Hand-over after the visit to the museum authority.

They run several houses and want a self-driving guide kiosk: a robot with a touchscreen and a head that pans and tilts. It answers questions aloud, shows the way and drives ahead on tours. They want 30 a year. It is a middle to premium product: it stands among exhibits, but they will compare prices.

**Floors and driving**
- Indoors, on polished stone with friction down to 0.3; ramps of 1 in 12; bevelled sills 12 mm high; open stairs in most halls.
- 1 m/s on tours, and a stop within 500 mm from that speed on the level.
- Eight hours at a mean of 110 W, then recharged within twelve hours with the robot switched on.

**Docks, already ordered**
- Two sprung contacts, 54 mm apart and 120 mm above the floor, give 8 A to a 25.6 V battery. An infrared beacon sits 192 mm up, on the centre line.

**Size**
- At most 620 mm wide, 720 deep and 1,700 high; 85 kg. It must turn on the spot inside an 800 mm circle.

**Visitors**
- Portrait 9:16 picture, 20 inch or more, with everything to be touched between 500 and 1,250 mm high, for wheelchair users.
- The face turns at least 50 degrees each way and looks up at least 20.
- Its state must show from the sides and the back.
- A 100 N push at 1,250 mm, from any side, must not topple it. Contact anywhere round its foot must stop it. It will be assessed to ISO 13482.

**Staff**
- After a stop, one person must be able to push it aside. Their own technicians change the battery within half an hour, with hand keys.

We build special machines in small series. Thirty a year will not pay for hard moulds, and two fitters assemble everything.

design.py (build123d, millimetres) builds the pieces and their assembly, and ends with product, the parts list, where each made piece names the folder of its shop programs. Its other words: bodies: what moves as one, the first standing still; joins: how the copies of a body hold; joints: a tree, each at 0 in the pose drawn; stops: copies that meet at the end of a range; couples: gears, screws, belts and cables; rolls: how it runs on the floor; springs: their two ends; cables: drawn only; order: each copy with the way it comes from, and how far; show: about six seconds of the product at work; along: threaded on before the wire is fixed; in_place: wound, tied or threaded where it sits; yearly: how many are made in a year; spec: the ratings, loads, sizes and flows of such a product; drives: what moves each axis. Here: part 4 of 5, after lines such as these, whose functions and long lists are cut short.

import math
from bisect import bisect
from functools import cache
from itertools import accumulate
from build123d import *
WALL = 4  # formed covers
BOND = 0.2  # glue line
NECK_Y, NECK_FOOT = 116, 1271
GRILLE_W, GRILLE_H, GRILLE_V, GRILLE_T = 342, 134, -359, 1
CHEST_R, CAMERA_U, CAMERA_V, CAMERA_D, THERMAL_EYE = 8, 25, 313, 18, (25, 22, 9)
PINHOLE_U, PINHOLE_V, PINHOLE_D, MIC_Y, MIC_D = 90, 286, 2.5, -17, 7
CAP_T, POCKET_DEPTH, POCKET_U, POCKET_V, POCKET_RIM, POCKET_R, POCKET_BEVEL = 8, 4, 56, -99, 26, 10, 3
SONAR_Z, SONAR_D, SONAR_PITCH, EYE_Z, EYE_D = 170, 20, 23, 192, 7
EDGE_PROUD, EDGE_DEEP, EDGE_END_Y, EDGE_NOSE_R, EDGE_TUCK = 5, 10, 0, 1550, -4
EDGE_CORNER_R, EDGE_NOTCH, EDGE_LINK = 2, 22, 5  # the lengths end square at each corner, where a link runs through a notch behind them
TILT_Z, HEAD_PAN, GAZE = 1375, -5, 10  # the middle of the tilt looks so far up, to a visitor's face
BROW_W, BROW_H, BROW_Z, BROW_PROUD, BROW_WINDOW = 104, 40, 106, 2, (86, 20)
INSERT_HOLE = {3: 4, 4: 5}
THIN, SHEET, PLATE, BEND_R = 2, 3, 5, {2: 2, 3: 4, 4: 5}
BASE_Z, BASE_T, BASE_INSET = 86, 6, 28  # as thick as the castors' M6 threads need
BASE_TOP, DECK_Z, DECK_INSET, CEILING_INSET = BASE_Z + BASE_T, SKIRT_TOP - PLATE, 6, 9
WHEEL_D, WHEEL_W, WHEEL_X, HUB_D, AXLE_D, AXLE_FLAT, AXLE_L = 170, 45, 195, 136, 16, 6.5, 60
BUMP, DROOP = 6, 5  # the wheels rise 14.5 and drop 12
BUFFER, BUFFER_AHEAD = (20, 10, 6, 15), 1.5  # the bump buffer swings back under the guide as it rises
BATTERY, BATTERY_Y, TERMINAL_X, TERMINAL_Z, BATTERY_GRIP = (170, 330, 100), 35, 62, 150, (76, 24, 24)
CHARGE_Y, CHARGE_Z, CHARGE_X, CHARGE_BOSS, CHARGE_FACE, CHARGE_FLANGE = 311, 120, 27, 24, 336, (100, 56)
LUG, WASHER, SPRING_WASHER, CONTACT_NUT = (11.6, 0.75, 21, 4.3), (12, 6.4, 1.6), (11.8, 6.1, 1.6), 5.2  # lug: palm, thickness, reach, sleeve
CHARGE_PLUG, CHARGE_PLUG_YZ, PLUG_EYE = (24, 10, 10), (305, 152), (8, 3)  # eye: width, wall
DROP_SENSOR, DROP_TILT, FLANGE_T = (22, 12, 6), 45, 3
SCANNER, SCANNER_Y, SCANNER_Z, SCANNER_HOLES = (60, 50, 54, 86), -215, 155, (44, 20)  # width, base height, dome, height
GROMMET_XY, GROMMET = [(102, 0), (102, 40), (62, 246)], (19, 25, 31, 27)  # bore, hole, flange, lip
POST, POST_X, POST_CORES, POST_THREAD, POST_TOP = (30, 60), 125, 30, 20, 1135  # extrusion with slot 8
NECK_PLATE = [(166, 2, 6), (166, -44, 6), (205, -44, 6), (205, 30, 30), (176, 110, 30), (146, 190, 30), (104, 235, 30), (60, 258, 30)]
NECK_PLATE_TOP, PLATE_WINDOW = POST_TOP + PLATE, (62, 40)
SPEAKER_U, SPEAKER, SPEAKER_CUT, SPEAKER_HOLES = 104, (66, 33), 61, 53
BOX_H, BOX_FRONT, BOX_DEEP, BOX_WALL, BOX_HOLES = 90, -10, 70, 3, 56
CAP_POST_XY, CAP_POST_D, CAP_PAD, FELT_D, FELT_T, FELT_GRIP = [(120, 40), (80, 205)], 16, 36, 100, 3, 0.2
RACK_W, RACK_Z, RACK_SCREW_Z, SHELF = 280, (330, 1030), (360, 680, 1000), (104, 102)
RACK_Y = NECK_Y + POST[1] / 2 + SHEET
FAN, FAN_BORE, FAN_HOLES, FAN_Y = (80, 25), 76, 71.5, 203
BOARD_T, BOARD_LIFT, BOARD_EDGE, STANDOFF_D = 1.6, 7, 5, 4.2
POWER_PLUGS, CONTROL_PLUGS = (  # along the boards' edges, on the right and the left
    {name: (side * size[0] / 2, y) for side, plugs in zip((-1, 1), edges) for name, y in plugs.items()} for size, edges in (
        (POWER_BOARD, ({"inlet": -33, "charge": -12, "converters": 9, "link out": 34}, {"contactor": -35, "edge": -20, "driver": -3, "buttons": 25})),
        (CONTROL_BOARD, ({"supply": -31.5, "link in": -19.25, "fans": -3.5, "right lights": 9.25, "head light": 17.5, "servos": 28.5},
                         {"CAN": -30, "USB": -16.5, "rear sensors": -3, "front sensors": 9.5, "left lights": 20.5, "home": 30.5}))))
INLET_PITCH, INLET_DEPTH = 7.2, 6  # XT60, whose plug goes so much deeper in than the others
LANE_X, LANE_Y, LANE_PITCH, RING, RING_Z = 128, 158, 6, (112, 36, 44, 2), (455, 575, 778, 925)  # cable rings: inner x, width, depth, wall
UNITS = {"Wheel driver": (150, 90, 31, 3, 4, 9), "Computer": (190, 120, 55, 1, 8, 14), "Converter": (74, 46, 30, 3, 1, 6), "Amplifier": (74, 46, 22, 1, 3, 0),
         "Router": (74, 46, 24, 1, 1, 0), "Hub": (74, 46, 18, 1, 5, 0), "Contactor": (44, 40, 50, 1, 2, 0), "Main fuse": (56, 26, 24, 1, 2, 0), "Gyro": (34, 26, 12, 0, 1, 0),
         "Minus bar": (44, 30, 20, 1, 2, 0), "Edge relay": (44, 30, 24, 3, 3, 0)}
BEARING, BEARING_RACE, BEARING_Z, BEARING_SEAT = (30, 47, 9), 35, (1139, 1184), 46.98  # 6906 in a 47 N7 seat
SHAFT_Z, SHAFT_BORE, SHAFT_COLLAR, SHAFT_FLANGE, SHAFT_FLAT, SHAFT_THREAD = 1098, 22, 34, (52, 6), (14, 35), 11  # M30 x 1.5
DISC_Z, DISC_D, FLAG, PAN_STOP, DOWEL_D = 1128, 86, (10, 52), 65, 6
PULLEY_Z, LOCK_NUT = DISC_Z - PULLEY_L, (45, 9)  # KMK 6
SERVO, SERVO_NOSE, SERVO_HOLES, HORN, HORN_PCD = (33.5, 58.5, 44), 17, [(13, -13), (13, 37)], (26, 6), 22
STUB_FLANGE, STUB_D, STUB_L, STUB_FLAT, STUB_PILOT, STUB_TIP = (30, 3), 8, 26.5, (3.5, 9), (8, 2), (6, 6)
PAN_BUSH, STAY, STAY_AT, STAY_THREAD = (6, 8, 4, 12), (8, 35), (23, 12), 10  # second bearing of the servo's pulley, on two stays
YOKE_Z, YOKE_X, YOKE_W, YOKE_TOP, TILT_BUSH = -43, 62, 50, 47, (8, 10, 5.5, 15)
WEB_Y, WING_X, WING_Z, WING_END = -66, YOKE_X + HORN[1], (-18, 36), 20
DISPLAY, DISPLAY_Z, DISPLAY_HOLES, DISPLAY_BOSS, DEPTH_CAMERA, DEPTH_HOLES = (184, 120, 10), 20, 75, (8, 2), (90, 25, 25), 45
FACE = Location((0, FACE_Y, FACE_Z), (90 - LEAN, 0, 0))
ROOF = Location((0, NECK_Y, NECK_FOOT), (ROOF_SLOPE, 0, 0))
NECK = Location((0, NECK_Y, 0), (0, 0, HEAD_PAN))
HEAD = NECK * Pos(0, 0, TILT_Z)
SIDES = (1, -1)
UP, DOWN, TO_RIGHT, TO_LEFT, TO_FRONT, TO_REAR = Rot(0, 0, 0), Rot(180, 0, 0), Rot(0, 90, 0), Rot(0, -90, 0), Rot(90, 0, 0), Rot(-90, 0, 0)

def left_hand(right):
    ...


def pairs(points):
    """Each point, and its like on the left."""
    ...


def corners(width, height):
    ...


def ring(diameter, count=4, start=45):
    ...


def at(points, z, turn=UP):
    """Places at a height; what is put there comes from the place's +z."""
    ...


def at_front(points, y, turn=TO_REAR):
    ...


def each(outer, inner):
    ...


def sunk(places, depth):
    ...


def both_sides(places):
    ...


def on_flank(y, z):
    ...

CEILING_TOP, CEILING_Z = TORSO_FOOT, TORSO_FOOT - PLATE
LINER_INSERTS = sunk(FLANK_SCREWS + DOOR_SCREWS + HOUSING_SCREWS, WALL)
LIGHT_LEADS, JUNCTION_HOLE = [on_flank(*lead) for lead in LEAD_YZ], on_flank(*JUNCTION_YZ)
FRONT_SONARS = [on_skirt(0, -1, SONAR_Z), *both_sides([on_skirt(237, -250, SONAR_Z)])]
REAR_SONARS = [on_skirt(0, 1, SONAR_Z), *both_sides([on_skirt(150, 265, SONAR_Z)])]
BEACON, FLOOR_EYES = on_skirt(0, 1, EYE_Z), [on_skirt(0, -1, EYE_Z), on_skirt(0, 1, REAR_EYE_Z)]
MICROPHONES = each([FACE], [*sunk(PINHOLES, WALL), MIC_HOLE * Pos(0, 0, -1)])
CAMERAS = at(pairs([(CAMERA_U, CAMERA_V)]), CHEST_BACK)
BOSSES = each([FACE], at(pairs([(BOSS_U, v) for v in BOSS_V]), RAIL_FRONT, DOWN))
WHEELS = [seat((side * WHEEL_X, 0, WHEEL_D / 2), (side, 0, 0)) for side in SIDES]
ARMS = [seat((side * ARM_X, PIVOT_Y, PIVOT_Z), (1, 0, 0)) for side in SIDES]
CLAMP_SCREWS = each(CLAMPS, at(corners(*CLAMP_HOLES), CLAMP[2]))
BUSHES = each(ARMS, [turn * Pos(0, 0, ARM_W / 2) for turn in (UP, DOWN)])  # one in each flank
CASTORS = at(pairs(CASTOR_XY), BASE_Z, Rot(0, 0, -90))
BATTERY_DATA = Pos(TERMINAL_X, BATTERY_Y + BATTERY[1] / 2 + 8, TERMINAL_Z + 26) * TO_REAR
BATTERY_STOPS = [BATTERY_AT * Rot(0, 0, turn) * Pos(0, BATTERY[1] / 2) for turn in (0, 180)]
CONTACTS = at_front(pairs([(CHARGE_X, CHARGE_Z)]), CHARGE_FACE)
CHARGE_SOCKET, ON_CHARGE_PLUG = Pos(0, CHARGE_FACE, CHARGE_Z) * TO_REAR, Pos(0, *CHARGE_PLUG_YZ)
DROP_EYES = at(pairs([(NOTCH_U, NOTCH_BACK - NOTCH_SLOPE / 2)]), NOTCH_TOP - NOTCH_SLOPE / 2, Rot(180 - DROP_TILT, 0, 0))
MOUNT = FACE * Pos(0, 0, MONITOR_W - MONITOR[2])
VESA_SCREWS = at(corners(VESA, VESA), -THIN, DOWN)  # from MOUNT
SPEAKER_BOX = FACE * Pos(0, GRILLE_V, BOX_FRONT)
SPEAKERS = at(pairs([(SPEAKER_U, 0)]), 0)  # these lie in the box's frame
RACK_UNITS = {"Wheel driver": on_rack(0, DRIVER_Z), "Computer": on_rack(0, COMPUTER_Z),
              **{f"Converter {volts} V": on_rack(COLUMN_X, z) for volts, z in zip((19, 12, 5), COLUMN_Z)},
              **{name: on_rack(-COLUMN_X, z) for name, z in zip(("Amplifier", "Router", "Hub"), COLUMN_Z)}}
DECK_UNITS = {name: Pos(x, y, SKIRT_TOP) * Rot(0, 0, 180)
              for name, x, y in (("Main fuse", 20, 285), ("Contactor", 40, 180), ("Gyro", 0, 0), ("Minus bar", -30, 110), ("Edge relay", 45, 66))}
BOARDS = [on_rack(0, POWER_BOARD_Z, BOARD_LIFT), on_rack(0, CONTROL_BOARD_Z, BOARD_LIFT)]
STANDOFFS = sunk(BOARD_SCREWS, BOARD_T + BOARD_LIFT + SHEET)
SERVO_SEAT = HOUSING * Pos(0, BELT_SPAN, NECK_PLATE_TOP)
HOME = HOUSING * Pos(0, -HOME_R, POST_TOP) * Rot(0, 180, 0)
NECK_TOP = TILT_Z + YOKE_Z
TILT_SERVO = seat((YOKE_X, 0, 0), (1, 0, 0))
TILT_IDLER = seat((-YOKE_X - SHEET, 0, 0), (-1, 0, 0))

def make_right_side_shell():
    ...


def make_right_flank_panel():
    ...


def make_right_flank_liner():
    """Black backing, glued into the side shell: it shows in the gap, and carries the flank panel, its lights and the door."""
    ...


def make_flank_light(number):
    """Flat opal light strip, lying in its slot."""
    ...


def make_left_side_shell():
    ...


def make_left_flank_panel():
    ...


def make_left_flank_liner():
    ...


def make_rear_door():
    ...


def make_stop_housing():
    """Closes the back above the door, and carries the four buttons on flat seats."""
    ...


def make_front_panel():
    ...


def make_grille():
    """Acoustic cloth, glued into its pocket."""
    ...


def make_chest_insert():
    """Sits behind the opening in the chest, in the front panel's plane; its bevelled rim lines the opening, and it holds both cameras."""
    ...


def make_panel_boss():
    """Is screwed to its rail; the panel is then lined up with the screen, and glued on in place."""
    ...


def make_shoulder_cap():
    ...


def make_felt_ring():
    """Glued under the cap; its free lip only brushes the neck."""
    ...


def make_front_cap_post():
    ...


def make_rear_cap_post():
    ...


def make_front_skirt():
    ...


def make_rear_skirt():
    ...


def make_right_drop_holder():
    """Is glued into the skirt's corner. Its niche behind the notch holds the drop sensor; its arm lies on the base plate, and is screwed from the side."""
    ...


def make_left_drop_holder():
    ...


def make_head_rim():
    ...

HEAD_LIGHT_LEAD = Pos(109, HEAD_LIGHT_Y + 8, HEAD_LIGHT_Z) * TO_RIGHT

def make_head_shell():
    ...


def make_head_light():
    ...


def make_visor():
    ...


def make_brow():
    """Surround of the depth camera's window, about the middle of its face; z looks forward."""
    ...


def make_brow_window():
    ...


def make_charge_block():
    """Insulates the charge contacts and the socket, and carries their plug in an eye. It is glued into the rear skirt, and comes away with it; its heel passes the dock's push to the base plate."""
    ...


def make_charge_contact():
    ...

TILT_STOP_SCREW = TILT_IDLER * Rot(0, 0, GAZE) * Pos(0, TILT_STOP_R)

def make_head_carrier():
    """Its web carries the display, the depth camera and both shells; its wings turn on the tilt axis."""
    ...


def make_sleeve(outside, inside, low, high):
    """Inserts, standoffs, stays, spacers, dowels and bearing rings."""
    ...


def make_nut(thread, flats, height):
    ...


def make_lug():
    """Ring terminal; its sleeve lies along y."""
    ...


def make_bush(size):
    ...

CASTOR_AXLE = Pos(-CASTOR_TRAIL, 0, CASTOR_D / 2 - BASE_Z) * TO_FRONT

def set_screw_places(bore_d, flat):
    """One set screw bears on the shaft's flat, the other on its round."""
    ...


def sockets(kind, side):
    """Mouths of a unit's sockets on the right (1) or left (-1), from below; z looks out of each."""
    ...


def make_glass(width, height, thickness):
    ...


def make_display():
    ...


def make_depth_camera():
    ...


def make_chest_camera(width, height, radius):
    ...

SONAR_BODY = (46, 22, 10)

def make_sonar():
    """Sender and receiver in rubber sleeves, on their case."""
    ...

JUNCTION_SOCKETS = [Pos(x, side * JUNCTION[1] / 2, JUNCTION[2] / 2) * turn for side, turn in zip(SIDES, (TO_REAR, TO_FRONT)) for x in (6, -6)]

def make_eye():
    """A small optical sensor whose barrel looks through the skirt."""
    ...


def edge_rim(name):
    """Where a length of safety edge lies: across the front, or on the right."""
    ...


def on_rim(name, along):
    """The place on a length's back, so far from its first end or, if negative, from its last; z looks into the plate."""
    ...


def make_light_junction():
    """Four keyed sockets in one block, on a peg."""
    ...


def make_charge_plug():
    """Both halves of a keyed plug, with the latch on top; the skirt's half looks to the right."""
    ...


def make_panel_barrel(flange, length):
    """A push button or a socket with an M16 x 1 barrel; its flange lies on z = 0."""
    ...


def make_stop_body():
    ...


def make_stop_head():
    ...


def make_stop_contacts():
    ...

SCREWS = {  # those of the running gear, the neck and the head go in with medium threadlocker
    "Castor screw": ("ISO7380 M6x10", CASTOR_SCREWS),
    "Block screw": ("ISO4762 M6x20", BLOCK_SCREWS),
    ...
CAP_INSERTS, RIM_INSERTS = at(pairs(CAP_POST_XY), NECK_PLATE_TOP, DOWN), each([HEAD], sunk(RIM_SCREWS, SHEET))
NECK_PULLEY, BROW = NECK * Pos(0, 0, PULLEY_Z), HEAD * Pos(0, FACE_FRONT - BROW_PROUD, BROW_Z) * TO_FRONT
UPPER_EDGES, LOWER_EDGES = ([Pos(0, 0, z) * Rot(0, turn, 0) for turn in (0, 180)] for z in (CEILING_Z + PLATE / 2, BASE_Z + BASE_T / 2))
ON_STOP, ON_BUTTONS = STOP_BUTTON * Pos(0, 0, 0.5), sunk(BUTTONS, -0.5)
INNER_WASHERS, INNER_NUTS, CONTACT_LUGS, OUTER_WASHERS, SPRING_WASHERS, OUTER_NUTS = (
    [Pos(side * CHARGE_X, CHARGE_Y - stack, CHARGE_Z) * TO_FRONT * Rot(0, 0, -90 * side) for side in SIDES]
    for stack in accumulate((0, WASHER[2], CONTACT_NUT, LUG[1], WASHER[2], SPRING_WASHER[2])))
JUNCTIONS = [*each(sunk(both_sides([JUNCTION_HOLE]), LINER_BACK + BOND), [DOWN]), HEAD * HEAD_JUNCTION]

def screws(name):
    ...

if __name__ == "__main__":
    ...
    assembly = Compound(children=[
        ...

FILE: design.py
        HEAD * TILT_IDLER * make_bush(TILT_BUSH),  # Tilt bush-1
        *screws("Tilt stop screw"),  # Tilt stop screw
        HEAD * TILT_STOP_SCREW * DOWN * Pos(0, 0, SHEET) * make_nut(6, 10, 7),  # Tilt stop nut-1
        HEAD * make_head_carrier(),  # Head carrier-1
        *screws("Tilt horn screw"),  # Tilt horn screw
        *screws("Stub screw"),  # Stub screw
        HEAD * Pos(0, WEB_Y, DISPLAY_Z) * TO_FRONT * make_display(),  # Face display-1
        HEAD * Pos(0, WEB_Y, BROW_Z) * TO_FRONT * make_depth_camera(),  # Depth camera-1
        *screws("Display screw"),  # Display screw
        HEAD * make_head_rim(),  # Head rim-1
        *[place * make_sleeve(INSERT_HOLE[3], 3, -4, 0) for place in RIM_INSERTS],  # Rim insert
        HEAD * make_visor(),  # Visor-1
        BROW * make_brow(),  # Brow-1
        BROW * Pos(0, 0, -3) * make_brow_window(),  # Brow window-1
        *screws("Rim screw"),  # Rim screw
        HEAD * make_head_shell(),  # Head shell-1
        HEAD * make_head_light(),  # Head light-1
        *screws("Head shell screw"),  # Head shell screw
        # shoulder and front panel
        ROOF * make_shoulder_cap(),  # Shoulder cap-1
        ROOF * Pos(0, 0, -CAP_T - FELT_T) * make_felt_ring(),  # Felt ring-1
        *[place * make_front_cap_post() for place in at(pairs(CAP_POST_XY[:1]), NECK_PLATE_TOP)],  # Front cap post
        *[place * make_rear_cap_post() for place in at(pairs(CAP_POST_XY[1:]), NECK_PLATE_TOP)],  # Rear cap post
        *[place * make_sleeve(INSERT_HOLE[4], 4, -8, 0) for place in CAP_INSERTS],  # Cap insert
        *screws("Cap screw"),  # Cap screw
        FACE * make_front_panel(),  # Front panel-1
        FACE * Pos(0, GRILLE_V, -GRILLE_T) * make_grille(),  # Grille-1
        *[place * make_panel_boss() for place in BOSSES],  # Panel boss
        *[place * make_sleeve(INSERT_HOLE[4], 4, -8, 0) for place in BOSSES],  # Boss insert
        FACE * make_chest_insert(),  # Chest insert-1
        FACE * CAMERAS[0] * make_chest_camera(CAMERA_D, CAMERA_D, CAMERA_D / 2),  # Colour camera-1
        FACE * CAMERAS[1] * make_chest_camera(*THERMAL_EYE),  # Thermal camera-1
        *screws("Camera screw"),  # Camera screw
        *[place * make_sleeve(MIC_D - BOND, 0, -5, 0) for place in MICROPHONES],  # Microphone
        *screws("Front panel screw"),  # Front panel screw
        # skirt
        Location() * make_front_skirt(),  # Front skirt-1
        Location() * make_rear_skirt(),  # Rear skirt-1
        *[place * make_sonar() for place in FRONT_SONARS + REAR_SONARS],  # Sonar
        BEACON * make_eye(),  # Beacon receiver-1
        *[place * make_eye() for place in FLOOR_EYES],  # Floor sensor
        Location() * make_right_drop_holder(),  # Right drop holder-1
        Location() * make_left_drop_holder(),  # Left drop holder-1
        *[place * make_glass(*DROP_SENSOR) for place in DROP_EYES],  # Drop sensor
        *screws("Drop holder screw"),  # Drop holder screw
        *screws("Rear skirt screw"),  # Rear skirt screw
        Location() * make_charge_block(),  # Charge block-1
        *[place * make_charge_contact() for place in CONTACTS],  # Charge contact
        *[place * make_lug() for place in CONTACT_LUGS],  # Contact lug
        *[place * make_sleeve(*WASHER[:2], 0, WASHER[2]) for place in INNER_WASHERS + OUTER_WASHERS],  # Contact washer
        *[place * make_sleeve(*SPRING_WASHER[:2], 0, SPRING_WASHER[2]) for place in SPRING_WASHERS],  # Spring washer
        *[place * make_nut(6, 10, CONTACT_NUT) for place in INNER_NUTS + OUTER_NUTS],  # Contact nut
        ON_CHARGE_PLUG * make_charge_plug(),  # Charge plug-1
        CHARGE_SOCKET * make_panel_barrel(19, 32),  # Charge socket-1
        Pos(0, CHARGE_Y, CHARGE_Z) * TO_FRONT * make_nut(16, 19, 2.5),  # Socket nut-1
        # sides and back
        Location() * make_right_side_shell(),  # Right side shell-1
        Location() * make_left_side_shell(),  # Left side shell-1
        Location() * make_right_flank_liner(),  # Right flank liner-1
        Location() * make_left_flank_liner(),  # Left flank liner-1
        *[place * make_sleeve(INSERT_HOLE[4], 4, -4, 0) for place in LINER_INSERTS],  # Liner insert
        Location() * make_flank_light(0),  # Right long light-1
        Location() * make_flank_light(1),  # Right upper light-1
        Location() * make_flank_light(2),  # Right lower light-1
        Location() * left_hand(make_flank_light(0)),  # Left long light-1
        Location() * left_hand(make_flank_light(1)),  # Left upper light-1
        Location() * left_hand(make_flank_light(2)),  # Left lower light-1
        *[place * make_light_junction() for place in JUNCTIONS],  # Light junction
        *screws("Side screw"),  # Side screw
        Location() * make_right_flank_panel(),  # Right flank panel-1
        Location() * make_left_flank_panel(),  # Left flank panel-1
        *screws("Flank screw"),  # Flank screw
        *screws("Liner screw"),  # Liner screw
        Location() * make_stop_housing(),  # Stop housing-1
        ON_STOP * make_stop_body(),  # Stop button-1
        ON_STOP * make_stop_head(),  # Stop button head-1
        ON_STOP * make_sleeve(29, 22, -WALL - 6, -WALL),  # Stop button nut-1
        ON_STOP * make_stop_contacts(),  # Stop button contacts-1
        ON_BUTTONS[0] * make_panel_barrel(19, 26),  # Power button-1
        ON_BUTTONS[1] * make_panel_barrel(19, 26),  # Reset button-1
        ON_BUTTONS[2] * make_panel_barrel(19, 26),  # Release button-1
        *[place * Pos(0, 0, -WALL) * DOWN * make_nut(16, 19, 2.5) for place in ON_BUTTONS],  # Button nut
        *screws("Stop housing screw"),  # Stop housing screw
        Location() * make_rear_door(),  # Rear door-1
        *screws("Door screw"),  # Door screw
    ])

# ================================================================ wiring
def cable(d, finish, *way):
    """A cable from socket to socket. It passes a place along its z, and a point (x, y, z) as it comes; (x, y) is an upright run; a body's name takes what follows."""
    body, stops, through = "chassis", [], []
    for item in way:
        if isinstance(item, str):
            body = item
        else:
            stops.append((body, item, item.position if isinstance(item, Location) else Vector(item)))
    for k, (body, item, here) in enumerate(stops):
        if isinstance(item, Location):
            through.append((body, here, Plane(item).z_dir * (-1 if k == len(stops) - 1 else 1)))
            continue
        before, after = stops[k - 1][2], stops[k + 1][2]
        if len(item) == 3:
            through.append((body, here, ((here - before).normalized() + (after - here).normalized()).normalized()))
            continue
        up = math.copysign(1, after.Z - before.Z)
        for end, sign in ((before, up), (after, -up)):
            bend = min(math.dist(item, (end.X, end.Y)), abs(after.Z - before.Z) / 2 - 1, 9 * d)
            through.append((body, Vector(*item, end.Z + sign * bend), Vector(0, 0, up)))
    return {"d": d, "finish": finish, "through": [[body, [round(v, 2) for v in here], [round(v, 3) for v in along]] for body, here, along in through]}


def twin(*way, d=1.4):
    """A red and a black wire, side by side."""
    plus, minus = ({**cable(2 * d, colour, *way), "d": d} for colour in (RED, BLACK_LEAD))
    across = Vector(0, 0, 1)
    for one, other in zip(plus["through"], minus["through"]):
        here, along = Vector(one[1]), Vector(one[2])
        across = (across - along * across.dot(along) + along.cross(Vector(1, 1, 1)) * 0.01).normalized()
        one[1], other[1] = ([round(v, 2) for v in here + across * side * d * 0.55] for side in SIDES)
    return plus, minus


def socket(name, side, number=0):
    return {**RACK_UNITS, **DECK_UNITS}[name] * sockets(name if name in UNITS else "Converter", side)[number]


def lane(side, number):
    """Upright runs lie side by side in the rings behind each post."""
    return side * (LANE_X + LANE_PITCH * (number % 3)), LANE_Y + LANE_PITCH * (number // 3)


def through_deck(side, number, turn=UP, shift=(0, 0)):
    x, y = GROMMET_XY[number]
    return Pos(side * x + shift[0], y + shift[1], DECK_Z + PLATE / 2) * turn


def through_window(side, turn, shift):
    return Pos(side * PLATE_WINDOW[0] + shift[0], PLATE_WINDOW[1] + shift[1], POST_TOP) * turn


def outside_post(side, z):
    """Past the outside of a post."""
    return Pos(side * (RACK_W / 2 + 17), RACK_Y - 10, z) * TO_FRONT


def past_rack(x, z):
    """Over or under the rack, between the posts."""
    return Pos(x, RACK_Y - 10, z) * TO_FRONT


def behind_plate(x):
    """Up through the gap between the neck plate and the door."""
    return Pos(x, NECK_PLATE[-1][1] + 8, POST_TOP)


def up_neck(side, x, y, z):
    """Over the rack, round a slack loop, and up the hollow shaft at x, y."""
    return [past_rack(side * 96, z), Pos(side * 92, NECK_Y - 22 + y, z - 42) * DOWN, Pos(side * 46, NECK_Y - 12 + y, z - 90) * Rot(0, -side * 90, 0), "neck",
            NECK * Pos(x, y, SHAFT_Z - 50), NECK * Pos(x, y, SHAFT_Z), NECK * Pos(x, y, NECK_TOP + 8)]


def on_head(x, y, z):
    return tuple((HEAD * Pos(x, y, z)).position)


def behind(place, depth, x=0):
    return place * Pos(x, 0, -depth) * DOWN


def on_pins(plug, along, depth=0):
    """A lead's own pins in a plug that several share."""
    return PLUG_AT[plug] * Pos(0, along, -depth)


def inside_flank(side, y, z, depth):
    x, y, z = (on_flank(y, z) * Pos(0, 0, -depth)).position
    return side * x, y, z


def slack(place, length, radius=17):
    """A loop of spare lead: from a place it turns toward that place's x, runs so far back, and turns forward again."""
    return [place, place * Pos(radius, 0, radius) * TO_RIGHT, place * Pos(2 * radius, 0) * DOWN, place * Pos(2 * radius, 0, -length) * DOWN,
            place * Pos(3 * radius, 0, -length - radius) * TO_RIGHT, place * Pos(4 * radius, 0, -length), place * Pos(4 * radius, 0, -length / 2)]


def on_lower_edge(number, name, along):
    """A lead leaves the top of an edge on the base plate."""
    return Pos((LOWER_EDGES[number] * on_rim(name, along) * Pos(0, 0, -2)).position) * Pos(0, 0, PLATE / 2)


def sonar_socket(place, side):
    return behind(place, WALL + 3 + SONAR_BODY[2], side * SONAR_PITCH / 2)


PLUG_AT = {name: board * Pos(*point, BOARD_T + 4) * Rot(0, math.copysign(90, point[0]), 0) * Pos(0, 0, -3)
           for board, plugs in zip(BOARDS, (POWER_PLUGS, CONTROL_PLUGS)) for name, point in plugs.items()}
TERMINALS = at_front(pairs([(TERMINAL_X, TERMINAL_Z)]), BATTERY_Y + BATTERY[1] / 2 + 12)
SCREEN_SOCKETS = [MOUNT * Pos(side * 60, -150, 10) * TO_FRONT for side in SIDES]
DROP_SOCKETS = [place * Pos(-side * DROP_SENSOR[0] / 2, 0, -DROP_SENSOR[2] / 2) * Rot(0, -side * 90, 0) for side, place in zip(SIDES, DROP_EYES)]
LIGHT_SOCKETS = [behind(place, WALL) for place in both_sides(LIGHT_LEADS)]
EDGE_LEAD = on_flank(EDGE_END_Y, CEILING_Z + PLATE / 2) * Pos(0, 0, -2.5) * TO_RIGHT
CHARGE_PLUG_ENDS = [ON_CHARGE_PLUG * turn * Pos(0, 0, CHARGE_PLUG[0] / 2) for turn in (TO_RIGHT, TO_LEFT)]
LUG_SLEEVES = each(CONTACT_LUGS, [Pos(0, LUG[2], LUG[3] / 2) * TO_REAR])
RED, BLACK_LEAD, GREY, BLUE = "red rubber", "black rubber", "grey rubber", "blue rubber"

CABLES = [
    # battery, fuses, contactor, minus bar and wheels
    cable(5.5, RED, TERMINALS[0], through_deck(1, 2, shift=(-3, -3)), (75, 254, 280), Pos(110, 277, 250) * DOWN, socket("Main fuse", 1)),
    cable(5.5, RED, socket("Main fuse", -1, 1), (-44, 240, 221), socket("Contactor", -1)),
    cable(5.5, RED, socket("Contactor", 1), lane(1, 6), socket("Wheel driver", 1, 1)),
    cable(5.5, BLACK_LEAD, TERMINALS[1], through_deck(-1, 2), (-78, 212, 255), Pos(-88, 150, 226) * TO_FRONT, socket("Minus bar", -1)),
    cable(5.5, BLACK_LEAD, socket("Minus bar", -1, 1), Pos(-88, 104, 246), (-98, 146, 286), Pos(*lane(-1, 6), 345), socket("Wheel driver", -1, 1)),
    cable(3.5, BLUE, BATTERY_DATA, through_deck(1, 2, shift=(4, -4)), (92, 205, 268), lane(1, 7), socket("Wheel driver", 1, 2)),
    *(cable(6.8, BLACK_LEAD, socket("Wheel driver", side), (side * 108, 167, 356), Pos(side * 117, 176, 325) * DOWN, past_rack(side * 102, 277), through_deck(side, 0, DOWN, (0, 4)), (side * 104, -24, 158), arm,
            Pos(side * 108, 0, 114) * DOWN, (side * 116.5, 0, 93.5), behind(wheel, AXLE_L - 2)) for side, wheel, arm in zip(SIDES, WHEELS, ("right arm", "left arm"))),
    # power board
    cable(3.5, RED, socket("Main fuse", -1), (-48, 280, 250), (0, 255, 275), (90, 215, 285), lane(1, 9), on_pins("inlet", INLET_PITCH / 2, INLET_DEPTH)),
    cable(3.5, BLACK_LEAD, socket("Minus bar", 1), (60, 125, 250), (100, 160, 290), lane(1, 5), on_pins("inlet", -INLET_PITCH / 2, INLET_DEPTH)),
    # charging: a loop of lead lies behind the battery, so that the skirt comes 200 back before its plug is pulled
    cable(5, BLACK_LEAD, CHARGE_PLUG_ENDS[1], (-42, 295, 148), (-68, 280, 130), (-78, 260, 112), (-58, 240, 101), Pos(0, 240, 97) * TO_RIGHT, (66, 242, 101), (94, 246, 128), (84, 250, 166),
          through_deck(1, 2, shift=(1, 4)), (90, 235, 262), lane(1, 10), PLUG_AT["charge"]),
    cable(4.5, BLACK_LEAD, behind(CHARGE_SOCKET, 32), (6, 282, 121), (24, 273, 127), (40, 283, 140), (33, 299, 149), CHARGE_PLUG_ENDS[0] * Pos(0, -2)),
    cable(3, RED, LUG_SLEEVES[0], Pos(64, 304, 136), Pos(48, 307, 152) * TO_LEFT, CHARGE_PLUG_ENDS[0] * Pos(0, 2.5)),
    cable(3, BLACK_LEAD, LUG_SLEEVES[1], Pos(-60, 290, 120) * TO_FRONT, Pos(-48, 278, 118) * TO_RIGHT, Pos(-18, 278, 118) * TO_RIGHT, behind(CHARGE_SOCKET, 32, -5)),
    *(cable(4.5, BLACK_LEAD, on_pins("converters", 4.5 * (1 - number)), lane(1, number), socket(f"Converter {volts} V", 1)) for number, volts in enumerate((19, 12, 5))),
    cable(4.5, GREY, PLUG_AT["link out"], lane(1, 8), PLUG_AT["link in"]),
    cable(4.5, GREY, PLUG_AT["contactor"], lane(-1, 0), (-90, 165, 262), (-40, 168, 228), socket("Contactor", -1, 1)),
    cable(4.5, GREY, PLUG_AT["driver"], lane(-1, 1), socket("Wheel driver", -1, 3)),
    cable(3.5, GREY, PLUG_AT["edge"], lane(-1, 9), past_rack(-96, 255), (-40, 72, 240), socket("Edge relay", -1)),
    cable(4.5, GREY, on_pins("buttons", -7.5), lane(-1, 15), (-70, 235, 1085), behind_plate(-6), ON_STOP * Pos(5, -19, -39) * TO_FRONT),
    cable(3.5, GREY, on_pins("buttons", 0), lane(-1, 16), (-85, 230, 1085), behind_plate(-30), (-38, 227, 1195), behind(ON_BUTTONS[1], 26)),
    cable(3.5, GREY, on_pins("buttons", 5), lane(-1, 17), (-60, 232, 1075), behind_plate(14), (38, 227, 1195), behind(ON_BUTTONS[0], 26)),
    cable(3.5, GREY, on_pins("buttons", 10), lane(-1, 14), (-92, 226, 1085), Pos(-62, 262, POST_TOP), (-61, 215, 1194), behind(ON_BUTTONS[2], 26)),
    # safety edges, the upper five in one chain, and the scanner's field
    cable(2.5, BLACK_LEAD, socket("Edge relay", 1), (150, 76, 238), (212, 68, 254), inside_flank(1, 50, 245, 10), inside_flank(1, 36, 229, 7), inside_flank(1, 20, 224, 6), EDGE_LEAD),
    *(cable(1.5, BLACK_LEAD, side * on_rim(first, -EDGE_LINK), side * on_rim(second, EDGE_LINK)) for side in UPPER_EDGES for first, second in (("nose", "bevel"), ("bevel", "flank"))),
    cable(2.5, BLACK_LEAD, socket("Edge relay", 1, 2), (94, 46, 224), through_deck(1, 1, DOWN, (4, -4.5)), Pos(120, -20, 184) * TO_FRONT, (100, -150, 168), (90, -232, 128), on_lower_edge(0, "toe", -45)),
    cable(2.5, BLACK_LEAD, socket("Edge relay", 1, 1), (98, 62, 228), through_deck(1, 1, DOWN, (3, 4)), (122, 78, 166), (170, 136, 146), (200, 124, 126), on_lower_edge(0, "tail", 10)),
    cable(2.5, BLACK_LEAD, socket("Edge relay", -1, 1), (-60, 62, 226), (-98, 52, 230), through_deck(-1, 1, DOWN, (-4, 4)), (-122, 78, 166), (-170, 136, 146), (-200, 124, 126), on_lower_edge(1, "tail", 10)),
    cable(3, GREY, socket("Edge relay", -1, 2), (-50, 46, 220), (-88, 36, 226), through_deck(-1, 1, DOWN, (5.5, -1)), Pos(-122, -20, 184) * TO_FRONT, Pos(-92, -150, 172) * TO_FRONT,
          (-46, -192, 130), Pos(-14, SCANNER_Y + 14, SCANNER_Z) * DOWN),
    # converters
    cable(4.5, BLACK_LEAD, socket("Converter 19 V", 1, 2), lane(1, 3), socket("Computer", 1)),
    cable(4.5, BLACK_LEAD, socket("Converter 12 V", 1, 2), lane(1, 4), Pos(104, 168, 916) * Rot(0, -20, 0), PLUG_AT["supply"]),
    cable(4.5, BLACK_LEAD, socket("Converter 12 V", 1, 1), outside_post(1, 668), (100, -40, 645), SCREEN_SOCKETS[0]),
    *(cable(3.5, BLACK_LEAD, socket(f"Converter {volts} V", -1), socket(name, 1)) for volts, name in ((19, "Amplifier"), (12, "Router"), (5, "Hub"))),
    # control board
    cable(4, BLUE, PLUG_AT["CAN"], lane(-1, 12), socket("Wheel driver", -1, 2)),
    cable(4, GREY, PLUG_AT["USB"], (-125, 163, 945), socket("Computer", -1, 7)),
    *twin(on_pins("fans", -3.75), lane(1, 12), Pos(FAN[0] / 2, FAN_Y, RACK_Z[0] - FAN[1] / 2) * TO_RIGHT),
    *twin(on_pins("fans", 3.75), (105, 180, 1015), Pos(FAN[0] / 2, FAN_Y, RACK_Z[1] + FAN[1] / 2) * TO_RIGHT),
    cable(3.5, GREY, PLUG_AT["home"], (-105, 170, 1025), past_rack(-76, 1062), (-30, 70, 1075), HOME * Pos(0, 0, 2 * (POST_TOP - DISC_Z) - SHEET)),
    # servos, in one chain
    cable(4, BLUE, PLUG_AT["servos"], (112, 180, 1035), (70, 240, 1085), behind_plate(40), (46, 240, 1172), SERVO_SEAT * Pos(SERVO[0] / 2, 15, 30) * TO_RIGHT),
    cable(4, BLUE, SERVO_SEAT * Pos(-SERVO[0] / 2, 15, 30) * TO_LEFT, (-50, 244, 1172), behind_plate(-52) * DOWN, (-84, 215, 1086), *up_neck(-1, -6, 0, 1078),
          HEAD * TILT_SERVO * Pos(0, 10, -SERVO[2]) * DOWN),
    # lights: each side cover and the head shell is unplugged at its junction, and has a loop of lead to come off by
    *(lead for side, hand, junction, (long, upper, lower) in zip(SIDES, ("right", "left"), JUNCTIONS, (LIGHT_SOCKETS[:3], LIGHT_SOCKETS[3:]))
      for down, up in [(each([junction], JUNCTION_SOCKETS[:2][::-side]), each([junction], JUNCTION_SOCKETS[2:][::-side]))] for lead in (
        *twin(PLUG_AT[f"{hand} lights"], outside_post(side, 980), (side * 175, 90, 800), Pos(side * 165, 70, 560) * DOWN, Pos(side * 195, 50, 560), (side * 215, 30, 640), up[1]),
        *twin(down[0], inside_flank(side, -22, 530, 24), long),
        *twin(down[1], inside_flank(side, 14, 480, 24), lower),
        *twin(up[0], inside_flank(side, 30, 850, 16), inside_flank(side, 114, 1110, 15), inside_flank(side, 117, 1138, 15), upper))),
    *twin(PLUG_AT["head light"], (120, 165, 1034), *up_neck(1, 6, 0, 1070), on_head(6, -24, 2), "head", on_head(26, -48, -6), JUNCTIONS[2] * JUNCTION_SOCKETS[1]),
    *twin("head", JUNCTIONS[2] * JUNCTION_SOCKETS[2], on_head(50, -42, 62), on_head(24, 10, 70), on_head(14, 56, 50), on_head(55, 50, 40), HEAD * HEAD_LIGHT_LEAD * Pos(0, 0, 1) * DOWN),
    # range sensors: a chain for each part of the skirt, which is unplugged at its first sonar; each has a loop of lead, so that the skirt comes 200 off first
    cable(4, BLUE, PLUG_AT["rear sensors"], lane(-1, 13), past_rack(-92, 245), through_deck(-1, 1, DOWN, (2, 4.5)), Pos(-102, 75, 172) * TO_REAR,
          *slack(Pos(-102, 180, 172) * TO_REAR * Rot(0, 0, 90), 70), (-108, 205, 112), (-114, 224, 146), sonar_socket(REAR_SONARS[2], 1)),
    cable(4, BLUE, sonar_socket(REAR_SONARS[2], -1), (-95, 258, 176), (-40, 285, 180), sonar_socket(REAR_SONARS[0], 1)),
    cable(4, BLUE, sonar_socket(REAR_SONARS[0], -1), (40, 285, 180), (95, 258, 176), sonar_socket(REAR_SONARS[1], 1)),
    cable(2, BLUE, sonar_socket(REAR_SONARS[0], 0) * Pos(0, -5), Pos(0, 310, 184), behind(BEACON, 12)),
    cable(2, BLUE, sonar_socket(REAR_SONARS[1], -1), (105, 245, 150), (72, 298, 120), Pos(62, 308, BASE_Z) * DOWN, (30, 296, 62), behind(FLOOR_EYES[1], 12)),
    cable(4, BLUE, PLUG_AT["front sensors"], lane(-1, 11), (-80, 130, 290), (40, 55, 270), through_deck(1, 1, DOWN), Pos(116, -20, 166) * TO_FRONT,
          *slack(Pos(116, -182, 150) * TO_FRONT, 68), (196, -186, 162), sonar_socket(FRONT_SONARS[1], 1)),
    cable(4, BLUE, sonar_socket(FRONT_SONARS[1], -1), (186, -232, 168), (120, -250, 166), (40, -257, 168), sonar_socket(FRONT_SONARS[0], 1)),
    cable(4, BLUE, sonar_socket(FRONT_SONARS[0], -1), (-40, -257, 168), (-120, -250, 166), (-186, -232, 168), sonar_socket(FRONT_SONARS[2], 1)),
    cable(2, BLUE, sonar_socket(FRONT_SONARS[0], 0) * Pos(0, -5), Pos(0, -268, 184), behind(FLOOR_EYES[0], 12)),
    *(cable(2, BLUE, sonar_socket(sonar, 0), (side * 186, -220, 150), (side * 156, -256, 120), Pos(side * 150, -266, BASE_Z) * DOWN, (side * 155, -250, 70), drop)
      for side, sonar, drop in zip(SIDES, FRONT_SONARS[1:], DROP_SOCKETS)),
    # computer, hub and amplifier
    cable(4, GREY, socket("Computer", -1, 0), lane(-1, 0), socket("Hub", -1, 0)),
    cable(4.5, BLUE, socket("Computer", -1, 1), lane(-1, 1), socket("Router", -1)),
    cable(4, GREY, socket("Computer", -1, 2), lane(-1, 2), socket("Amplifier", -1, 2)),
    cable(4.5, BLACK_LEAD, socket("Computer", -1, 3), lane(-1, 11), outside_post(-1, 700), (-100, -40, 645), SCREEN_SOCKETS[1]),
    cable(4.5, BLACK_LEAD, socket("Computer", -1, 4), lane(-1, 10), past_rack(-100, 262), through_deck(-1, 1, DOWN, (0, -4)), Pos(-114, -20, 170) * TO_FRONT, Pos(-100, -160, 160) * TO_FRONT,
          (-35, -210, 118), Pos(0, SCANNER_Y, SCANNER_Z) * DOWN),
    cable(4.5, BLACK_LEAD, socket("Computer", -1, 5), lane(-1, 7), *up_neck(-1, 0, -6, 1062), "head", on_head(-12, 10, 15), on_head(-8, -20, 35), HEAD * Pos(0, WEB_Y + 6, DISPLAY_Z) * TO_REAR),
    cable(4.5, BLACK_LEAD, socket("Computer", -1, 6), lane(-1, 10), *up_neck(-1, 0, 6, 1070), "head", on_head(-5, 30, 60), HEAD * Pos(0, WEB_Y, BROW_Z) * TO_REAR),
    cable(3.5, GREY, socket("Hub", -1, 1), lane(-1, 12), past_rack(-78, 272), (-66, 30, 232), socket("Gyro", -1)),
    *(cable(3.5, GREY, socket("Hub", -1, 2 + k), lane(-1, 6 + k), past_rack(-90 - 6 * k, 1084), through_window(-1, UP, (2 - 5 * k, -4)), behind(FACE * place, 6)) for k, place in enumerate(CAMERAS)),
    *(wire for k, (place, corner) in enumerate(zip(MICROPHONES, ((40, -10, 1156), (-80, -10, 1156), (-30, 10, 1190))))
      for wire in twin(socket("Hub", -1, 4), lane(-1, 8), past_rack(-102, 1090), through_window(-1, UP, (3 * k - 1, 2)), corner, behind(place, 5), d=1.1)),
    *(wire for k, (place, x) in enumerate(zip(SPEAKERS, (0, -125)))
      for wire in twin(socket("Amplifier", -1, k), outside_post(-1, 592 + 8 * k), Pos(-150, 60, 560) * TO_FRONT, (x, -40, 500), behind(SPEAKER_BOX * place, BOX_DEEP + 6) * DOWN,
                       behind(SPEAKER_BOX * place, SPEAKER[1]))),
]


# ================================================================ product
def made(material, finish, *names, **more):
    return {name: {"folder": name.lower().replace(" ", "_"), "material": material, "finish": finish, **more} for name in names}


def bought(name, material, finish, grams, threads=(), **more):
    return {"bought": name, "material": material, "finish": finish, "grams": grams, **({"threads": list(threads)} if threads else {}), **more}


def screw_entry(code):
    standard, size = code.split()
    if standard != "ISO7380-2":
        return {"bought": code}
    length = float(size.split("x")[1])
    return bought(f"flanged button head screw {size}, to ISO 7380-2", "stainless steel", "stainless steel", round(0.7 + 0.08 * length, 1), [thread(4, 0.7, UP, length, True)])


def thread(d, pitch, place, length, male=False):
    """A thread that runs so far down from a place on a piece."""
    return {"male": male, "d": d, "pitch": pitch, "from": point(place), "to": point(place * Pos(0, 0, -length))}


def point(place):
    return [round(v, 3) for v in place.position]


def way(place):
    return [round(v, 5) for v in Plane(place).z_dir]


def copies(name, *numbers):
    """Names of some copies of a piece, or of all copies of a screw."""
    return [f"{name}-{n}" for n in numbers or range(1, len(SCREWS[name][1]) + 1)]


def numbers(places, first=1):
    return range(first, first + len(places))


def put(names, place=UP, travel=60):
    return {"put": [names] if isinstance(names, str) else names, "from": way(place), "travel": travel}


def push(name, places, travel=35, only=None, first=1):
    """Steps that bring the copies in along their own axes, one step for each direction."""
    steps = {}
    for number, place in enumerate(places, first):
        if not only or only(place):
            steps.setdefault(tuple(v + 0.0 for v in way(place)), put([], place, travel))["put"].append(f"{name}-{number}")
    return list(steps.values())


def drive(*names, only=None):
    return [step for name in names for step in push(name, SCREWS[name][1], float(SCREWS[name][0].split("x")[1]) + 6, only)]


def group(name, place, travel, *steps):
    return [{"group": name, "steps": [{"put": steps[0]}, *steps[1:]]}, put("@" + name, place, travel)]


def hinge(name, on, moves, place, swing=None, **more):
    return {"name": name, "type": "hinge", "on": on, "moves": moves, "at": point(place), "axis": way(place), **({"range": list(swing)} if swing else {}), **more}


def joined(kind, names, other):
    return [[name, other, kind] for name in names]


HANDS = ((1, "right", TO_RIGHT), (2, "left", TO_LEFT))
HUB_MOTOR = "brushless hub motor 24 V 200 W, 170 x 45 tyre, with 4096-count encoder, Hall sensors and 6 N m spring-applied brake"
CASTOR = "swivel castor, top plate 60 x 60, 63 x 22 polyurethane, 60 kg"
BUS_SERVO = "geared bus servo 12 V, 270:1, 10 N m stall, 12-bit absolute encoder"
NECK_BEARING, LOWER_NECK_BEARING = "sealed ball bearing 6906-2RS, 30 x 47 x 9", "sealed ball bearing 6806-2RS, 30 x 42 x 7"
TOUCHSCREEN = "open-frame touch monitor 23.8 inch, 12 V 25 W, VESA 100"
STOP_UNIT = "latching mushroom stop button for a 22 mm hole, twist release, 2 NC 24 V 3 A"
EDGES = {"Safety edge": "nose", "Bevel edge": "bevel", "Flank edge": "flank", "Toe edge": "toe", "Tail edge": "tail"}
FAN_UNIT = "axial fan 80 x 80 x 25, 12 V 2 W, 64 m3/h"
LIGHTS = {f"{hand} {name} light": grams for hand in ("Right", "Left") for name, grams in (("long", 24), ("upper", 7), ("lower", 11))}
BARREL_NUT = bought("hex lock nut M16x1, 19 across flats, 2.5 high", "brass", "nickel", 2, [thread(16, 1, Pos(0, 0, 2.5), 2.5)])
BUFFER_UNIT = bought("rubber bump stop 20 x 10, stud M6 x 15", "rubber", "black rubber", 10, [thread(6, 1, UP, BUFFER[3], True)])


def pulley_threads(bore_d, hub_d):
    return [thread(4, 0.7, place, (hub_d - bore_d) / 2) for place in set_screw_places(hub_d, hub_d / 2)]


def on_side(number):
    return lambda place: (place.position.X > 0) == (number == 1)


def side_copies(name, places, number):
    return [f"{name}-{n}" for n, place in enumerate(places, 1) if on_side(number)(place)]


def wheel_arm(n, hand, out):
    """It is built aside with its wheel, and slid onto the cross shaft from the side."""
    return group(f"{hand} arm", out, 160, copies("Swing arm", n), *push("Arm bush", BUSHES, 20, on_side(n)),
                 put([f"Hub motor stator-{n}", f"Hub motor rotor-{n}", f"Tyre-{n}"], DOWN, 180), put(copies("Axle clamp", n), DOWN), *drive("Axle screw", only=on_side(n)),
                 put([f"Bump buffer-{n}", f"Droop buffer-{n}"], UP, 25))


def side_cover(n, hand, out):
    Hand = hand.title()
    return [*group(f"{hand} side", out, 200, [f"{Hand} flank liner-1"], *push("Liner insert", LINER_INSERTS, 10, on_side(n)), put(f"{Hand} side shell-1", out, 200),
                   put([f"{name}-1" for name in LIGHTS if name.startswith(Hand)], out, 120), put(copies("Light junction", n), JUNCTIONS[n - 1], 10)),
            *drive("Side screw", only=on_side(n)), put(f"{Hand} flank panel-1", out, 200), *drive("Flank screw", "Liner screw", only=on_side(n))]


CAP_POSTS = copies("Front cap post", 1, 2) + copies("Rear cap post", 1, 2)
UPPER_EDGE_COPIES = ["Safety edge-1", *copies("Bevel edge", 1, 2), *copies("Flank edge", 1, 2)]
WHITE, BLACK = "white paint", "black paint"
product = {
    "name": "Museum guide robot",
    "yearly": 30,
    "pieces": {
        **made("ABS", WHITE, "Front panel", "Right side shell", "Left side shell", "Right flank panel", "Left flank panel", "Rear door", "Shoulder cap", "Front skirt", "Rear skirt"),
        **made("ABS", "black plastic", "Right flank liner", "Left flank liner"),
        **made("ABS", "white plastic", "Panel boss"),
        **made("PA12", WHITE, "Head rim", "Head shell", "Chest insert", "Stop housing", "Right drop holder", "Left drop holder"),
        **made("PA12", BLACK, "Brow", "Charge block"),
        **made("PA12", "grey plastic", "Speaker box", "Front cap post", "Rear cap post"),
        **made("acrylic", "#0a0a0c plastic", "Visor", "Brow window"),
        **made("acetal (POM)", "black plastic", "Slot liner"),
        **made("fabric", "#8e8e8c fabric", "Grille"),
        **made("felt", "black felt", "Felt ring"),
        **made("foam", "black foam", "Screen gasket", "Battery pad"),
        **made("mild steel S235", BLACK, "Base plate"),
        **made("mild steel S235", "zinc steel", "Axle clamp", "Battery tray", "Battery stop", "Square bracket", "Leaning bracket", "Right rail", "Left rail", "Screen mount", "Stop disc", "Yoke"),
        **made("aluminium 5052-H32", BLACK, "Deck", "Ceiling"),
        **made("aluminium 5052-H32", "aluminium", "Scanner bracket", "Neck plate", "Electronics rack", "Servo plate", "Bush plate", "Head carrier"),
        **made("aluminium 6061-T6", "aluminium", "Swing arm", "Pivot block", "Spring guide", "Pillar", "Neck housing", "Neck shaft", "Bearing spacer", "Disc spacer"),
        **made("aluminium 6061-T6", BLACK, "Neck"),
        **made("aluminium 6063-T6", "aluminium", "Post"),
        **made("steel C45", "zinc steel", "Cross shaft"),
        **made("stainless steel 303", "stainless steel", "Stub shaft"),
        **made("spring steel", "blackened steel", "Spring"),
        **made("brass C360", "nickel", "Charge contact"),
        **made("FR4", "green", "Power board", "Control board"),
        "Hub motor stator": bought(HUB_MOTOR, "steel", "steel", 1900),
        "Hub motor rotor": bought(HUB_MOTOR, "aluminium", "black paint", 1400),
        "Tyre": bought(HUB_MOTOR, "rubber", "grey rubber", 450),
        "Castor plate": bought(CASTOR, "zinc steel", "zinc steel", 105),
        "Castor fork": bought(CASTOR, "zinc steel", "zinc steel", 135),
        "Castor wheel": bought(CASTOR, "polyurethane", "grey plastic", 60),
        "Arm bush": bought("flanged plain bush 16 x 18 x 12, flange 24, plastic", "filled pa6 with solid lubricant", "dark grey plastic", 1.22),
        "Shaft washer": bought("large or penny washer M6, 25 x 1.5, zinc steel", "mild steel", "zinc steel", 5.4),
        "Tilt bush": bought("flanged plain bush 8 x 10 x 5.5, flange 15, plastic", "filled pa6 with solid lubricant", "dark grey plastic", 0.4),
        "Pan bush": bought("flanged plain bush 6 x 8 x 4, flange 12, plastic", "filled pa6 with solid lubricant", "dark grey plastic", 0.2),
        "Stay": bought("round spacer M4 x 35, outside 8, tapped at both ends", "mild steel", "zinc steel", 10, [thread(4, 0.7, place, STAY_THREAD) for place in (UP, Pos(0, 0, -STAY[1]) * DOWN)]),
        "Bearing circlip": bought("bore circlip DIN 472 47 x 1.75", "spring steel", "blackened spring steel", 6.5, flexible=True),
        "Bump buffer": BUFFER_UNIT,
        "Droop buffer": BUFFER_UNIT,
        "Grommet": bought("push-in rubber grommet, hole 25, bore 19, 5 mm panel", "rubber", "black rubber", 3, flexible=True),
        "Cable ring": bought("split cable ring 36 x 44, screw mount", "pa6", "white plastic", 3),
        "Slot spacer": bought("round spacer M5 x 15, plain, outside 10, black anodised", "aluminium", "black paint", 2.3),
        "Slot nut": bought("slot nut for profile 30, slot 8, M5, steel, with a spring ball that keeps it where it is put", "mild steel", "zinc steel", 3.6, [thread(5, 0.8, Pos(0, 0, 1.6), 5.8)]),
        "Bearing outer ring": bought(NECK_BEARING, "bearing steel", "steel", 33),
        "Bearing inner ring": bought(NECK_BEARING, "bearing steel", "steel", 17),
        "Lower outer ring": bought(LOWER_NECK_BEARING, "bearing steel", "steel", 17),
        "Lower inner ring": bought(LOWER_NECK_BEARING, "bearing steel", "steel", 9),
        "Lock nut": bought("shaft lock nut KMK 6, M30 x 1.5, with its own locking insert", "steel", "blackened steel", 60, [thread(30, 1.5, Pos(0, 0, LOCK_NUT[1]), LOCK_NUT[1])]),
        "Neck pulley": bought("timing pulley HTD 3M, 60 teeth, 9 mm belt, finished bore 30", "aluminium 6061", "aluminium", 75, pulley_threads(BEARING[0], 42)),
        "Servo pulley": bought("timing pulley HTD 3M, 30 teeth, 9 mm belt, bore 8", "aluminium 6061", "aluminium", 24, pulley_threads(STUB_D, 20)),
        "Belt": bought("timing belt round-tooth 3 mm, 9 wide, endless, 300 long, 100 teeth", "rubber", "black rubber", 6, flexible=True),
        "Servo": bought(BUS_SERVO, "aluminium", "black plastic", 150, [thread(2.5, 0.45, place, 5) for place in at(pairs(SERVO_HOLES), 0)]),

        "Servo horn": bought(BUS_SERVO, "aluminium", "aluminium", 15, [thread(2.5, 0.45, place, 5) for place in at(ring(HORN_PCD), HORN[1])]),
        "Home sensor": bought("slotted photo-interrupter 3.3 V 20 mA, gap 5", "plastic", "black plastic", 3),
        "Battery": bought("LiFePO4 battery pack 25.6 V 40 Ah, with grips, a CAN charge gauge and its own protection against short, heat, over- and undercharge", "plastic", "#23364f plastic", 9500),
        "Main fuse": bought("two-way fuse block 58 V, with a 40 A and a 15 A fuse", "plastic", "black plastic", 60),
        "Minus bar": bought("covered terminal bar 58 V 100 A, three ways", "plastic", "black plastic", 55),
        "Contactor": bought("DC contactor 50 A, 24 V 2 W coil, with mirror contact", "plastic", "grey plastic", 190),
        "Wheel driver": bought("two-channel brushless servo driver 24 V, 15 A a channel (30 peak), CAN, with its own logic supply, two-channel safe torque off, 50 ms command time-out, quick-stop and inhibit inputs, brake outputs and brake release input", "aluminium", "black paint", 480),
        "Converter 19 V": bought("DC converter 24 V to 19 V 5 A", "aluminium", "aluminium", 190),
        "Converter 12 V": bought("DC converter 24 V to 12 V 10 A", "aluminium", "aluminium", 190),
        "Converter 5 V": bought("DC converter 24 V to 5 V 5 A", "aluminium", "aluminium", 170),
        "Computer": bought("fanless computer 19 V 45 W", "aluminium", "dark grey paint", 1700),
        "Amplifier": bought("USB audio amplifier 19 V, 2 x 5 W", "aluminium", "black paint", 90),
        "Router": bought("wireless router 12 V 4 W", "plastic", "white plastic", 110),
        "Hub": bought("powered USB hub 5 V with microphone inputs", "aluminium", "black paint", 80),
        "Gyro": bought("inertial sensor, six axes, USB, 5 V", "aluminium", "red paint", 25),
        "Laser scanner": bought("laser scanner 270 degrees, 10 m, USB, 5 V 3 W, with a switching output for its protective field", "plastic", "black plastic", 250,
                                [thread(3, 0.5, place, 6) for place in at_front(pairs([(SCANNER_HOLES[0] / 2, SCANNER_HOLES[1])]), SCANNER[0] / 2)]),
        "Sonar": bought("ultrasonic range sensor pair 12 V, RS-485, in rubber sleeves", "plastic", "black plastic", 20),
        "Beacon receiver": bought("infrared dock beacon receiver 12 V, RS-485", "plastic", "black plastic", 3),
        "Drop sensor": bought("time-of-flight drop sensor 12 V, RS-485", "plastic", "black plastic", 2),
        "Floor sensor": bought("time-of-flight sensor 12 V, RS-485, 8 x 8 zones over 45 degrees", "plastic", "black plastic", 3),
        **{name: bought(f"miniature safety edge 10 x 5, self-adhesive, {length:.0f} long, trips at 25 N, least bend radius 120, with leads; 8k2 end resistor in the last of a chain", "rubber", "black rubber", round(0.043 * length))
           for name, rim in EDGES.items() for length in [edge_rim(rim).length]},
        "Edge relay": bought("monitoring relay for four chains of safety edges and a scanner's field output, 24 V 1.5 W, opens in 10 ms, resets itself", "plastic", "yellow plastic", 60),
        "Light junction": bought("LED lead junction 12 V 3 A, four keyed 2-pole sockets", "pa6", "white plastic", 3),
        "Touchscreen": bought(TOUCHSCREEN, "steel", "black paint", 4600, [thread(4, 0.7, place, 9) for place in sunk(VESA_SCREWS, THIN)]),
        "Touchscreen glass": bought(TOUCHSCREEN, "glass", "#14249a plastic", 1200),
        "Face display": bought("display module 8 inch, 5 V 3 W", "steel", "black plastic", 280, [thread(3, 0.5, place, 5) for place in at(corners(DISPLAY_HOLES, DISPLAY_HOLES), 0, DOWN)]),
        "Depth camera": bought("stereo depth camera, USB 3, 5 V 2 W", "aluminium", "#3a4250 plastic", 75, [thread(3, 0.5, place, 5) for place in at(pairs([(DEPTH_HOLES / 2, 0)]), 0, DOWN)]),
        "Colour camera": bought("USB camera module 30 x 30, 5 V", "plastic", "black plastic", 10),
        "Thermal camera": bought("USB thermal camera module 30 x 30, 5 V", "plastic", "black plastic", 12),
        "Microphone": bought("electret microphone capsule 6 mm in a rubber sleeve", "aluminium", "black plastic", 0.5),
        "Loudspeaker": bought("2.5 inch loudspeaker, square frame, 4 ohm, 5 W", "zinc steel", "black plastic", 138),
        "Fan frame": bought(FAN_UNIT, "pbt, glass-filled", "black plastic", 44),
        "Fan rotor": bought(FAN_UNIT, "pbt, glass-filled", "dark grey plastic", 30),
        **{name: bought("flexible LED light strip 12 V 5 W/m, 8 x 4, in opal TPU", "TPU", "#a8d4ff plastic", grams) for name, grams in LIGHTS.items()},
        "Head light": bought("flexible LED light strip 12 V 5 W/m, 6 x 2, in opal TPU", "TPU", "#a8d4ff plastic", 5),
        "Stop button": bought(STOP_UNIT, "pa6", "yellow plastic", 14, [thread(22, 1.5, Pos(0, 0, -0.5), 12.5, True)]),
        "Stop button head": bought(STOP_UNIT, "pa6", "red plastic", 14),
        "Stop button nut": bought(STOP_UNIT, "pa6", "grey plastic", 4, [thread(22, 1.5, Pos(0, 0, -WALL), 6)]),
        "Stop button contacts": bought(STOP_UNIT, "pa6", "grey plastic", 28),
        "Power button": bought("panel push button M16, latching, 24 V 3 A", "stainless steel", "stainless steel", 14, [thread(16, 1, UP, 16, True)]),
        "Reset button": bought("panel push button M16, momentary, 24 V 3 A", "stainless steel", "stainless steel", 14, [thread(16, 1, UP, 16, True)]),
        "Release button": bought("panel push button M16, momentary, 24 V 3 A", "stainless steel", "stainless steel", 14, [thread(16, 1, UP, 16, True)]),
        "Charge socket": bought("charge socket M16, 3 pins (plus, minus, drive inhibit), 30 V 10 A, with keyed plugs at its tail", "brass", "nickel", 22, [thread(16, 1, UP, 32, True)]),
        "Button nut": BARREL_NUT,
        "Socket nut": BARREL_NUT,
        "Contact lug": bought("insulated crimp lug for an M6 stud and 1.5 mm2 wire", "copper, tinned", "tin", 1),
        "Contact washer": {"bought": "ISO7089 M6"},
        "Spring washer": bought("spring lock washer M6, DIN 127 B, 6.1 x 11.8 x 1.6", "spring steel", "zinc steel", 0.8),
        "Contact nut": bought("brass hex nut M6, to ISO 4032", "brass", "nickel", 2.5, [thread(6, 1, Pos(0, 0, CONTACT_NUT), CONTACT_NUT)]),
        "Charge plug": bought("keyed wire-to-wire plug pair with latch, 4 poles at 4.2 pitch, 13 A a pole", "pa6", "white plastic", 5),
        "Set screw": {"bought": "ISO4026 M4x5"},
        "Block set screw": {"bought": "ISO4026 M6x10"},
        "Pan stop pin": {"bought": "ISO2338 6x20"},
        "Post pin": {"bought": "ISO2338 5x35"},
        "Tilt stop nut": {"bought": "ISO7040 M6"},
        "Fan nut": {"bought": "ISO10511 M4"},
        "Standoff": {"bought": "STANDOFF M3x10"},
        "Liner insert": {"bought": "INSERT M4x4"},
        "Boss insert": {"bought": "INSERT M4x8"},
        "Cap insert": {"bought": "INSERT M4x8"},
        "Rim insert": {"bought": "INSERT M3x4"},
        **{name: screw_entry(code) for name, (code, _) in SCREWS.items()},
    },
    "bodies": {
        "chassis": ["Base plate-1"],
        **{f"{hand} arm": [*(f"{name}-{n}" for name in ("Swing arm", "Bump buffer", "Droop buffer", "Hub motor stator", "Axle clamp")),
                           *side_copies("Arm bush", BUSHES, n), *side_copies("Axle screw", CLAMP_SCREWS, n)] for n, hand, _ in HANDS},
        **{f"{hand} wheel": [f"Hub motor rotor-{n}", f"Tyre-{n}"] for n, hand, _ in HANDS},
        **{f"castor {part} {n}": [f"Castor {part}-{n}"] for part in ("fork", "wheel") for n in numbers(CASTORS)},
        "neck": ["Neck shaft-1", "Neck-1", *copies("Neck screw"), "Bearing inner ring-1", "Lower inner ring-1", "Bearing spacer-1", "Disc spacer-1", "Stop disc-1", "Neck pulley-1", *copies("Set screw", 1, 2),
                 "Lock nut-1", "Yoke-1", *copies("Yoke screw"), "Servo-2", *copies("Tilt servo screw"), "Tilt bush-1", "Tilt stop screw-1", "Tilt stop nut-1"],
        "pan pulley": ["Servo horn-1", "Stub shaft-1", *copies("Pan horn screw"), "Servo pulley-1", *copies("Set screw", 3, 4)],
        "head": ["Head carrier-1", "Servo horn-2", "Stub shaft-2", "Face display-1", "Depth camera-1", "Head rim-1", "Visor-1", "Brow-1", "Brow window-1", "Head shell-1", "Head light-1", "Light junction-3",
                 *copies("Rim insert", *numbers(RIM_INSERTS)), *(copy for name in ("Tilt horn screw", "Stub screw", "Display screw", "Rim screw", "Head shell screw") for copy in copies(name))],
    },
    "joins": [
        *(join for n, hand, _ in HANDS for Hand in [hand.title()] for join in (
            *joined("press", side_copies("Arm bush", BUSHES, n), f"Swing arm-{n}"),
            *joined("press", side_copies("Liner insert", LINER_INSERTS, n), f"{Hand} flank liner-1"),
            *joined("glue", [f"{Hand} side shell-1", f"Light junction-{n}", *(f"{name}-1" for name in LIGHTS if name.startswith(Hand))], f"{Hand} flank liner-1"),
            *joined("glue", ["Front skirt-1", f"Drop sensor-{n}"], f"{Hand} drop holder-1"),
            *joined("press", copies("Post pin", n, n + 2), f"Post-{n}"))),
        *joined("glue", [*copies("Sonar", 1, 2, 3), "Floor sensor-1"], "Front skirt-1"),
        *joined("glue", [*copies("Sonar", 4, 5, 6), "Floor sensor-2", "Beacon receiver-1", "Charge block-1"], "Rear skirt-1"),
        ["Charge plug-1", "Charge block-1", "glue"],
        *joined("glue", UPPER_EDGE_COPIES, "Ceiling-1"),
        *joined("glue", ["Toe edge-1", *copies("Tail edge", 1, 2)], "Base plate-1"),
        *joined("glue", ["Grille-1", "Chest insert-1", *copies("Panel boss", *numbers(BOSSES)), *copies("Microphone", 1, 2, 3)], "Front panel-1"),
        *([f"Boss insert-{n}", f"Panel boss-{n}", "press"] for n in numbers(BOSSES)),
        ["Screen gasket-1", "Touchscreen-1", "glue"],
        *([f"Battery pad-{n}", f"Battery stop-{n}", "glue"] for n in numbers(BATTERY_STOPS)),
        *joined("glue", ["Felt ring-1", *CAP_POSTS], "Shoulder cap-1"),
        *([insert, post, "press"] for insert, post in zip(copies("Cap insert", 1, 2, 3, 4), CAP_POSTS)),
        *joined("press", copies("Standoff", *numbers(STANDOFFS)), "Electronics rack-1"),
        *joined("press", ["Pan stop pin-1", "Bearing outer ring-1"], "Neck housing-1"),
        ["Pan stop pin-1", "Neck plate-1", "press"],
        ["Pan bush-1", "Bush plate-1", "press"],
        ["Tilt bush-1", "Yoke-1", "press"],
        ["Light junction-3", "Head carrier-1", "glue"],
        *joined("press", copies("Rim insert", *numbers(RIM_INSERTS)), "Head rim-1"),
        *joined("glue", ["Visor-1", "Brow-1"], "Head rim-1"),
        ["Brow window-1", "Brow-1", "glue"],
        ["Head light-1", "Head shell-1", "glue"],
    ],
    "joints": [
        *(hinge(f"{hand} suspension", "chassis", f"{hand} arm", ARMS[n - 1], (-BUMP, DROOP)) for n, hand, _ in HANDS),
        *(hinge(f"{hand} wheel", f"{hand} arm", f"{hand} wheel", Pos(WHEELS[n - 1].position) * TO_RIGHT) for n, hand, _ in HANDS),
        *(hinge(f"castor swivel {n}", "chassis", f"castor fork {n}", place) for n, place in enumerate(CASTORS, 1)),
        *(hinge(f"castor wheel {n}", f"castor fork {n}", f"castor wheel {n}", place * CASTOR_AXLE) for n, place in enumerate(CASTORS, 1)),
        hinge("head pan", "chassis", "neck", NECK * Pos(0, 0, BEARING_Z[1]), (-60 - HEAD_PAN, 60 - HEAD_PAN)),
        hinge("pan servo", "chassis", "pan pulley", SERVO_SEAT),
        hinge("head tilt", "neck", "head", HEAD * TO_RIGHT, (-15 - GAZE, 15 - GAZE)),
    ],
    "stops": [stop for n, hand, _ in HANDS for stop in (
        {"joint": f"{hand} suspension", "at": -BUMP, "between": [f"Bump buffer-{n}", f"Spring guide-{n}"]},
        {"joint": f"{hand} suspension", "at": DROOP, "between": [f"Droop buffer-{n}", "Base plate-1"]})],
    "couples": [{"follows": "pan servo", "drive": "head pan", "between": ["Servo pulley-1", "Neck pulley-1"], "belt": "Belt-1"}],
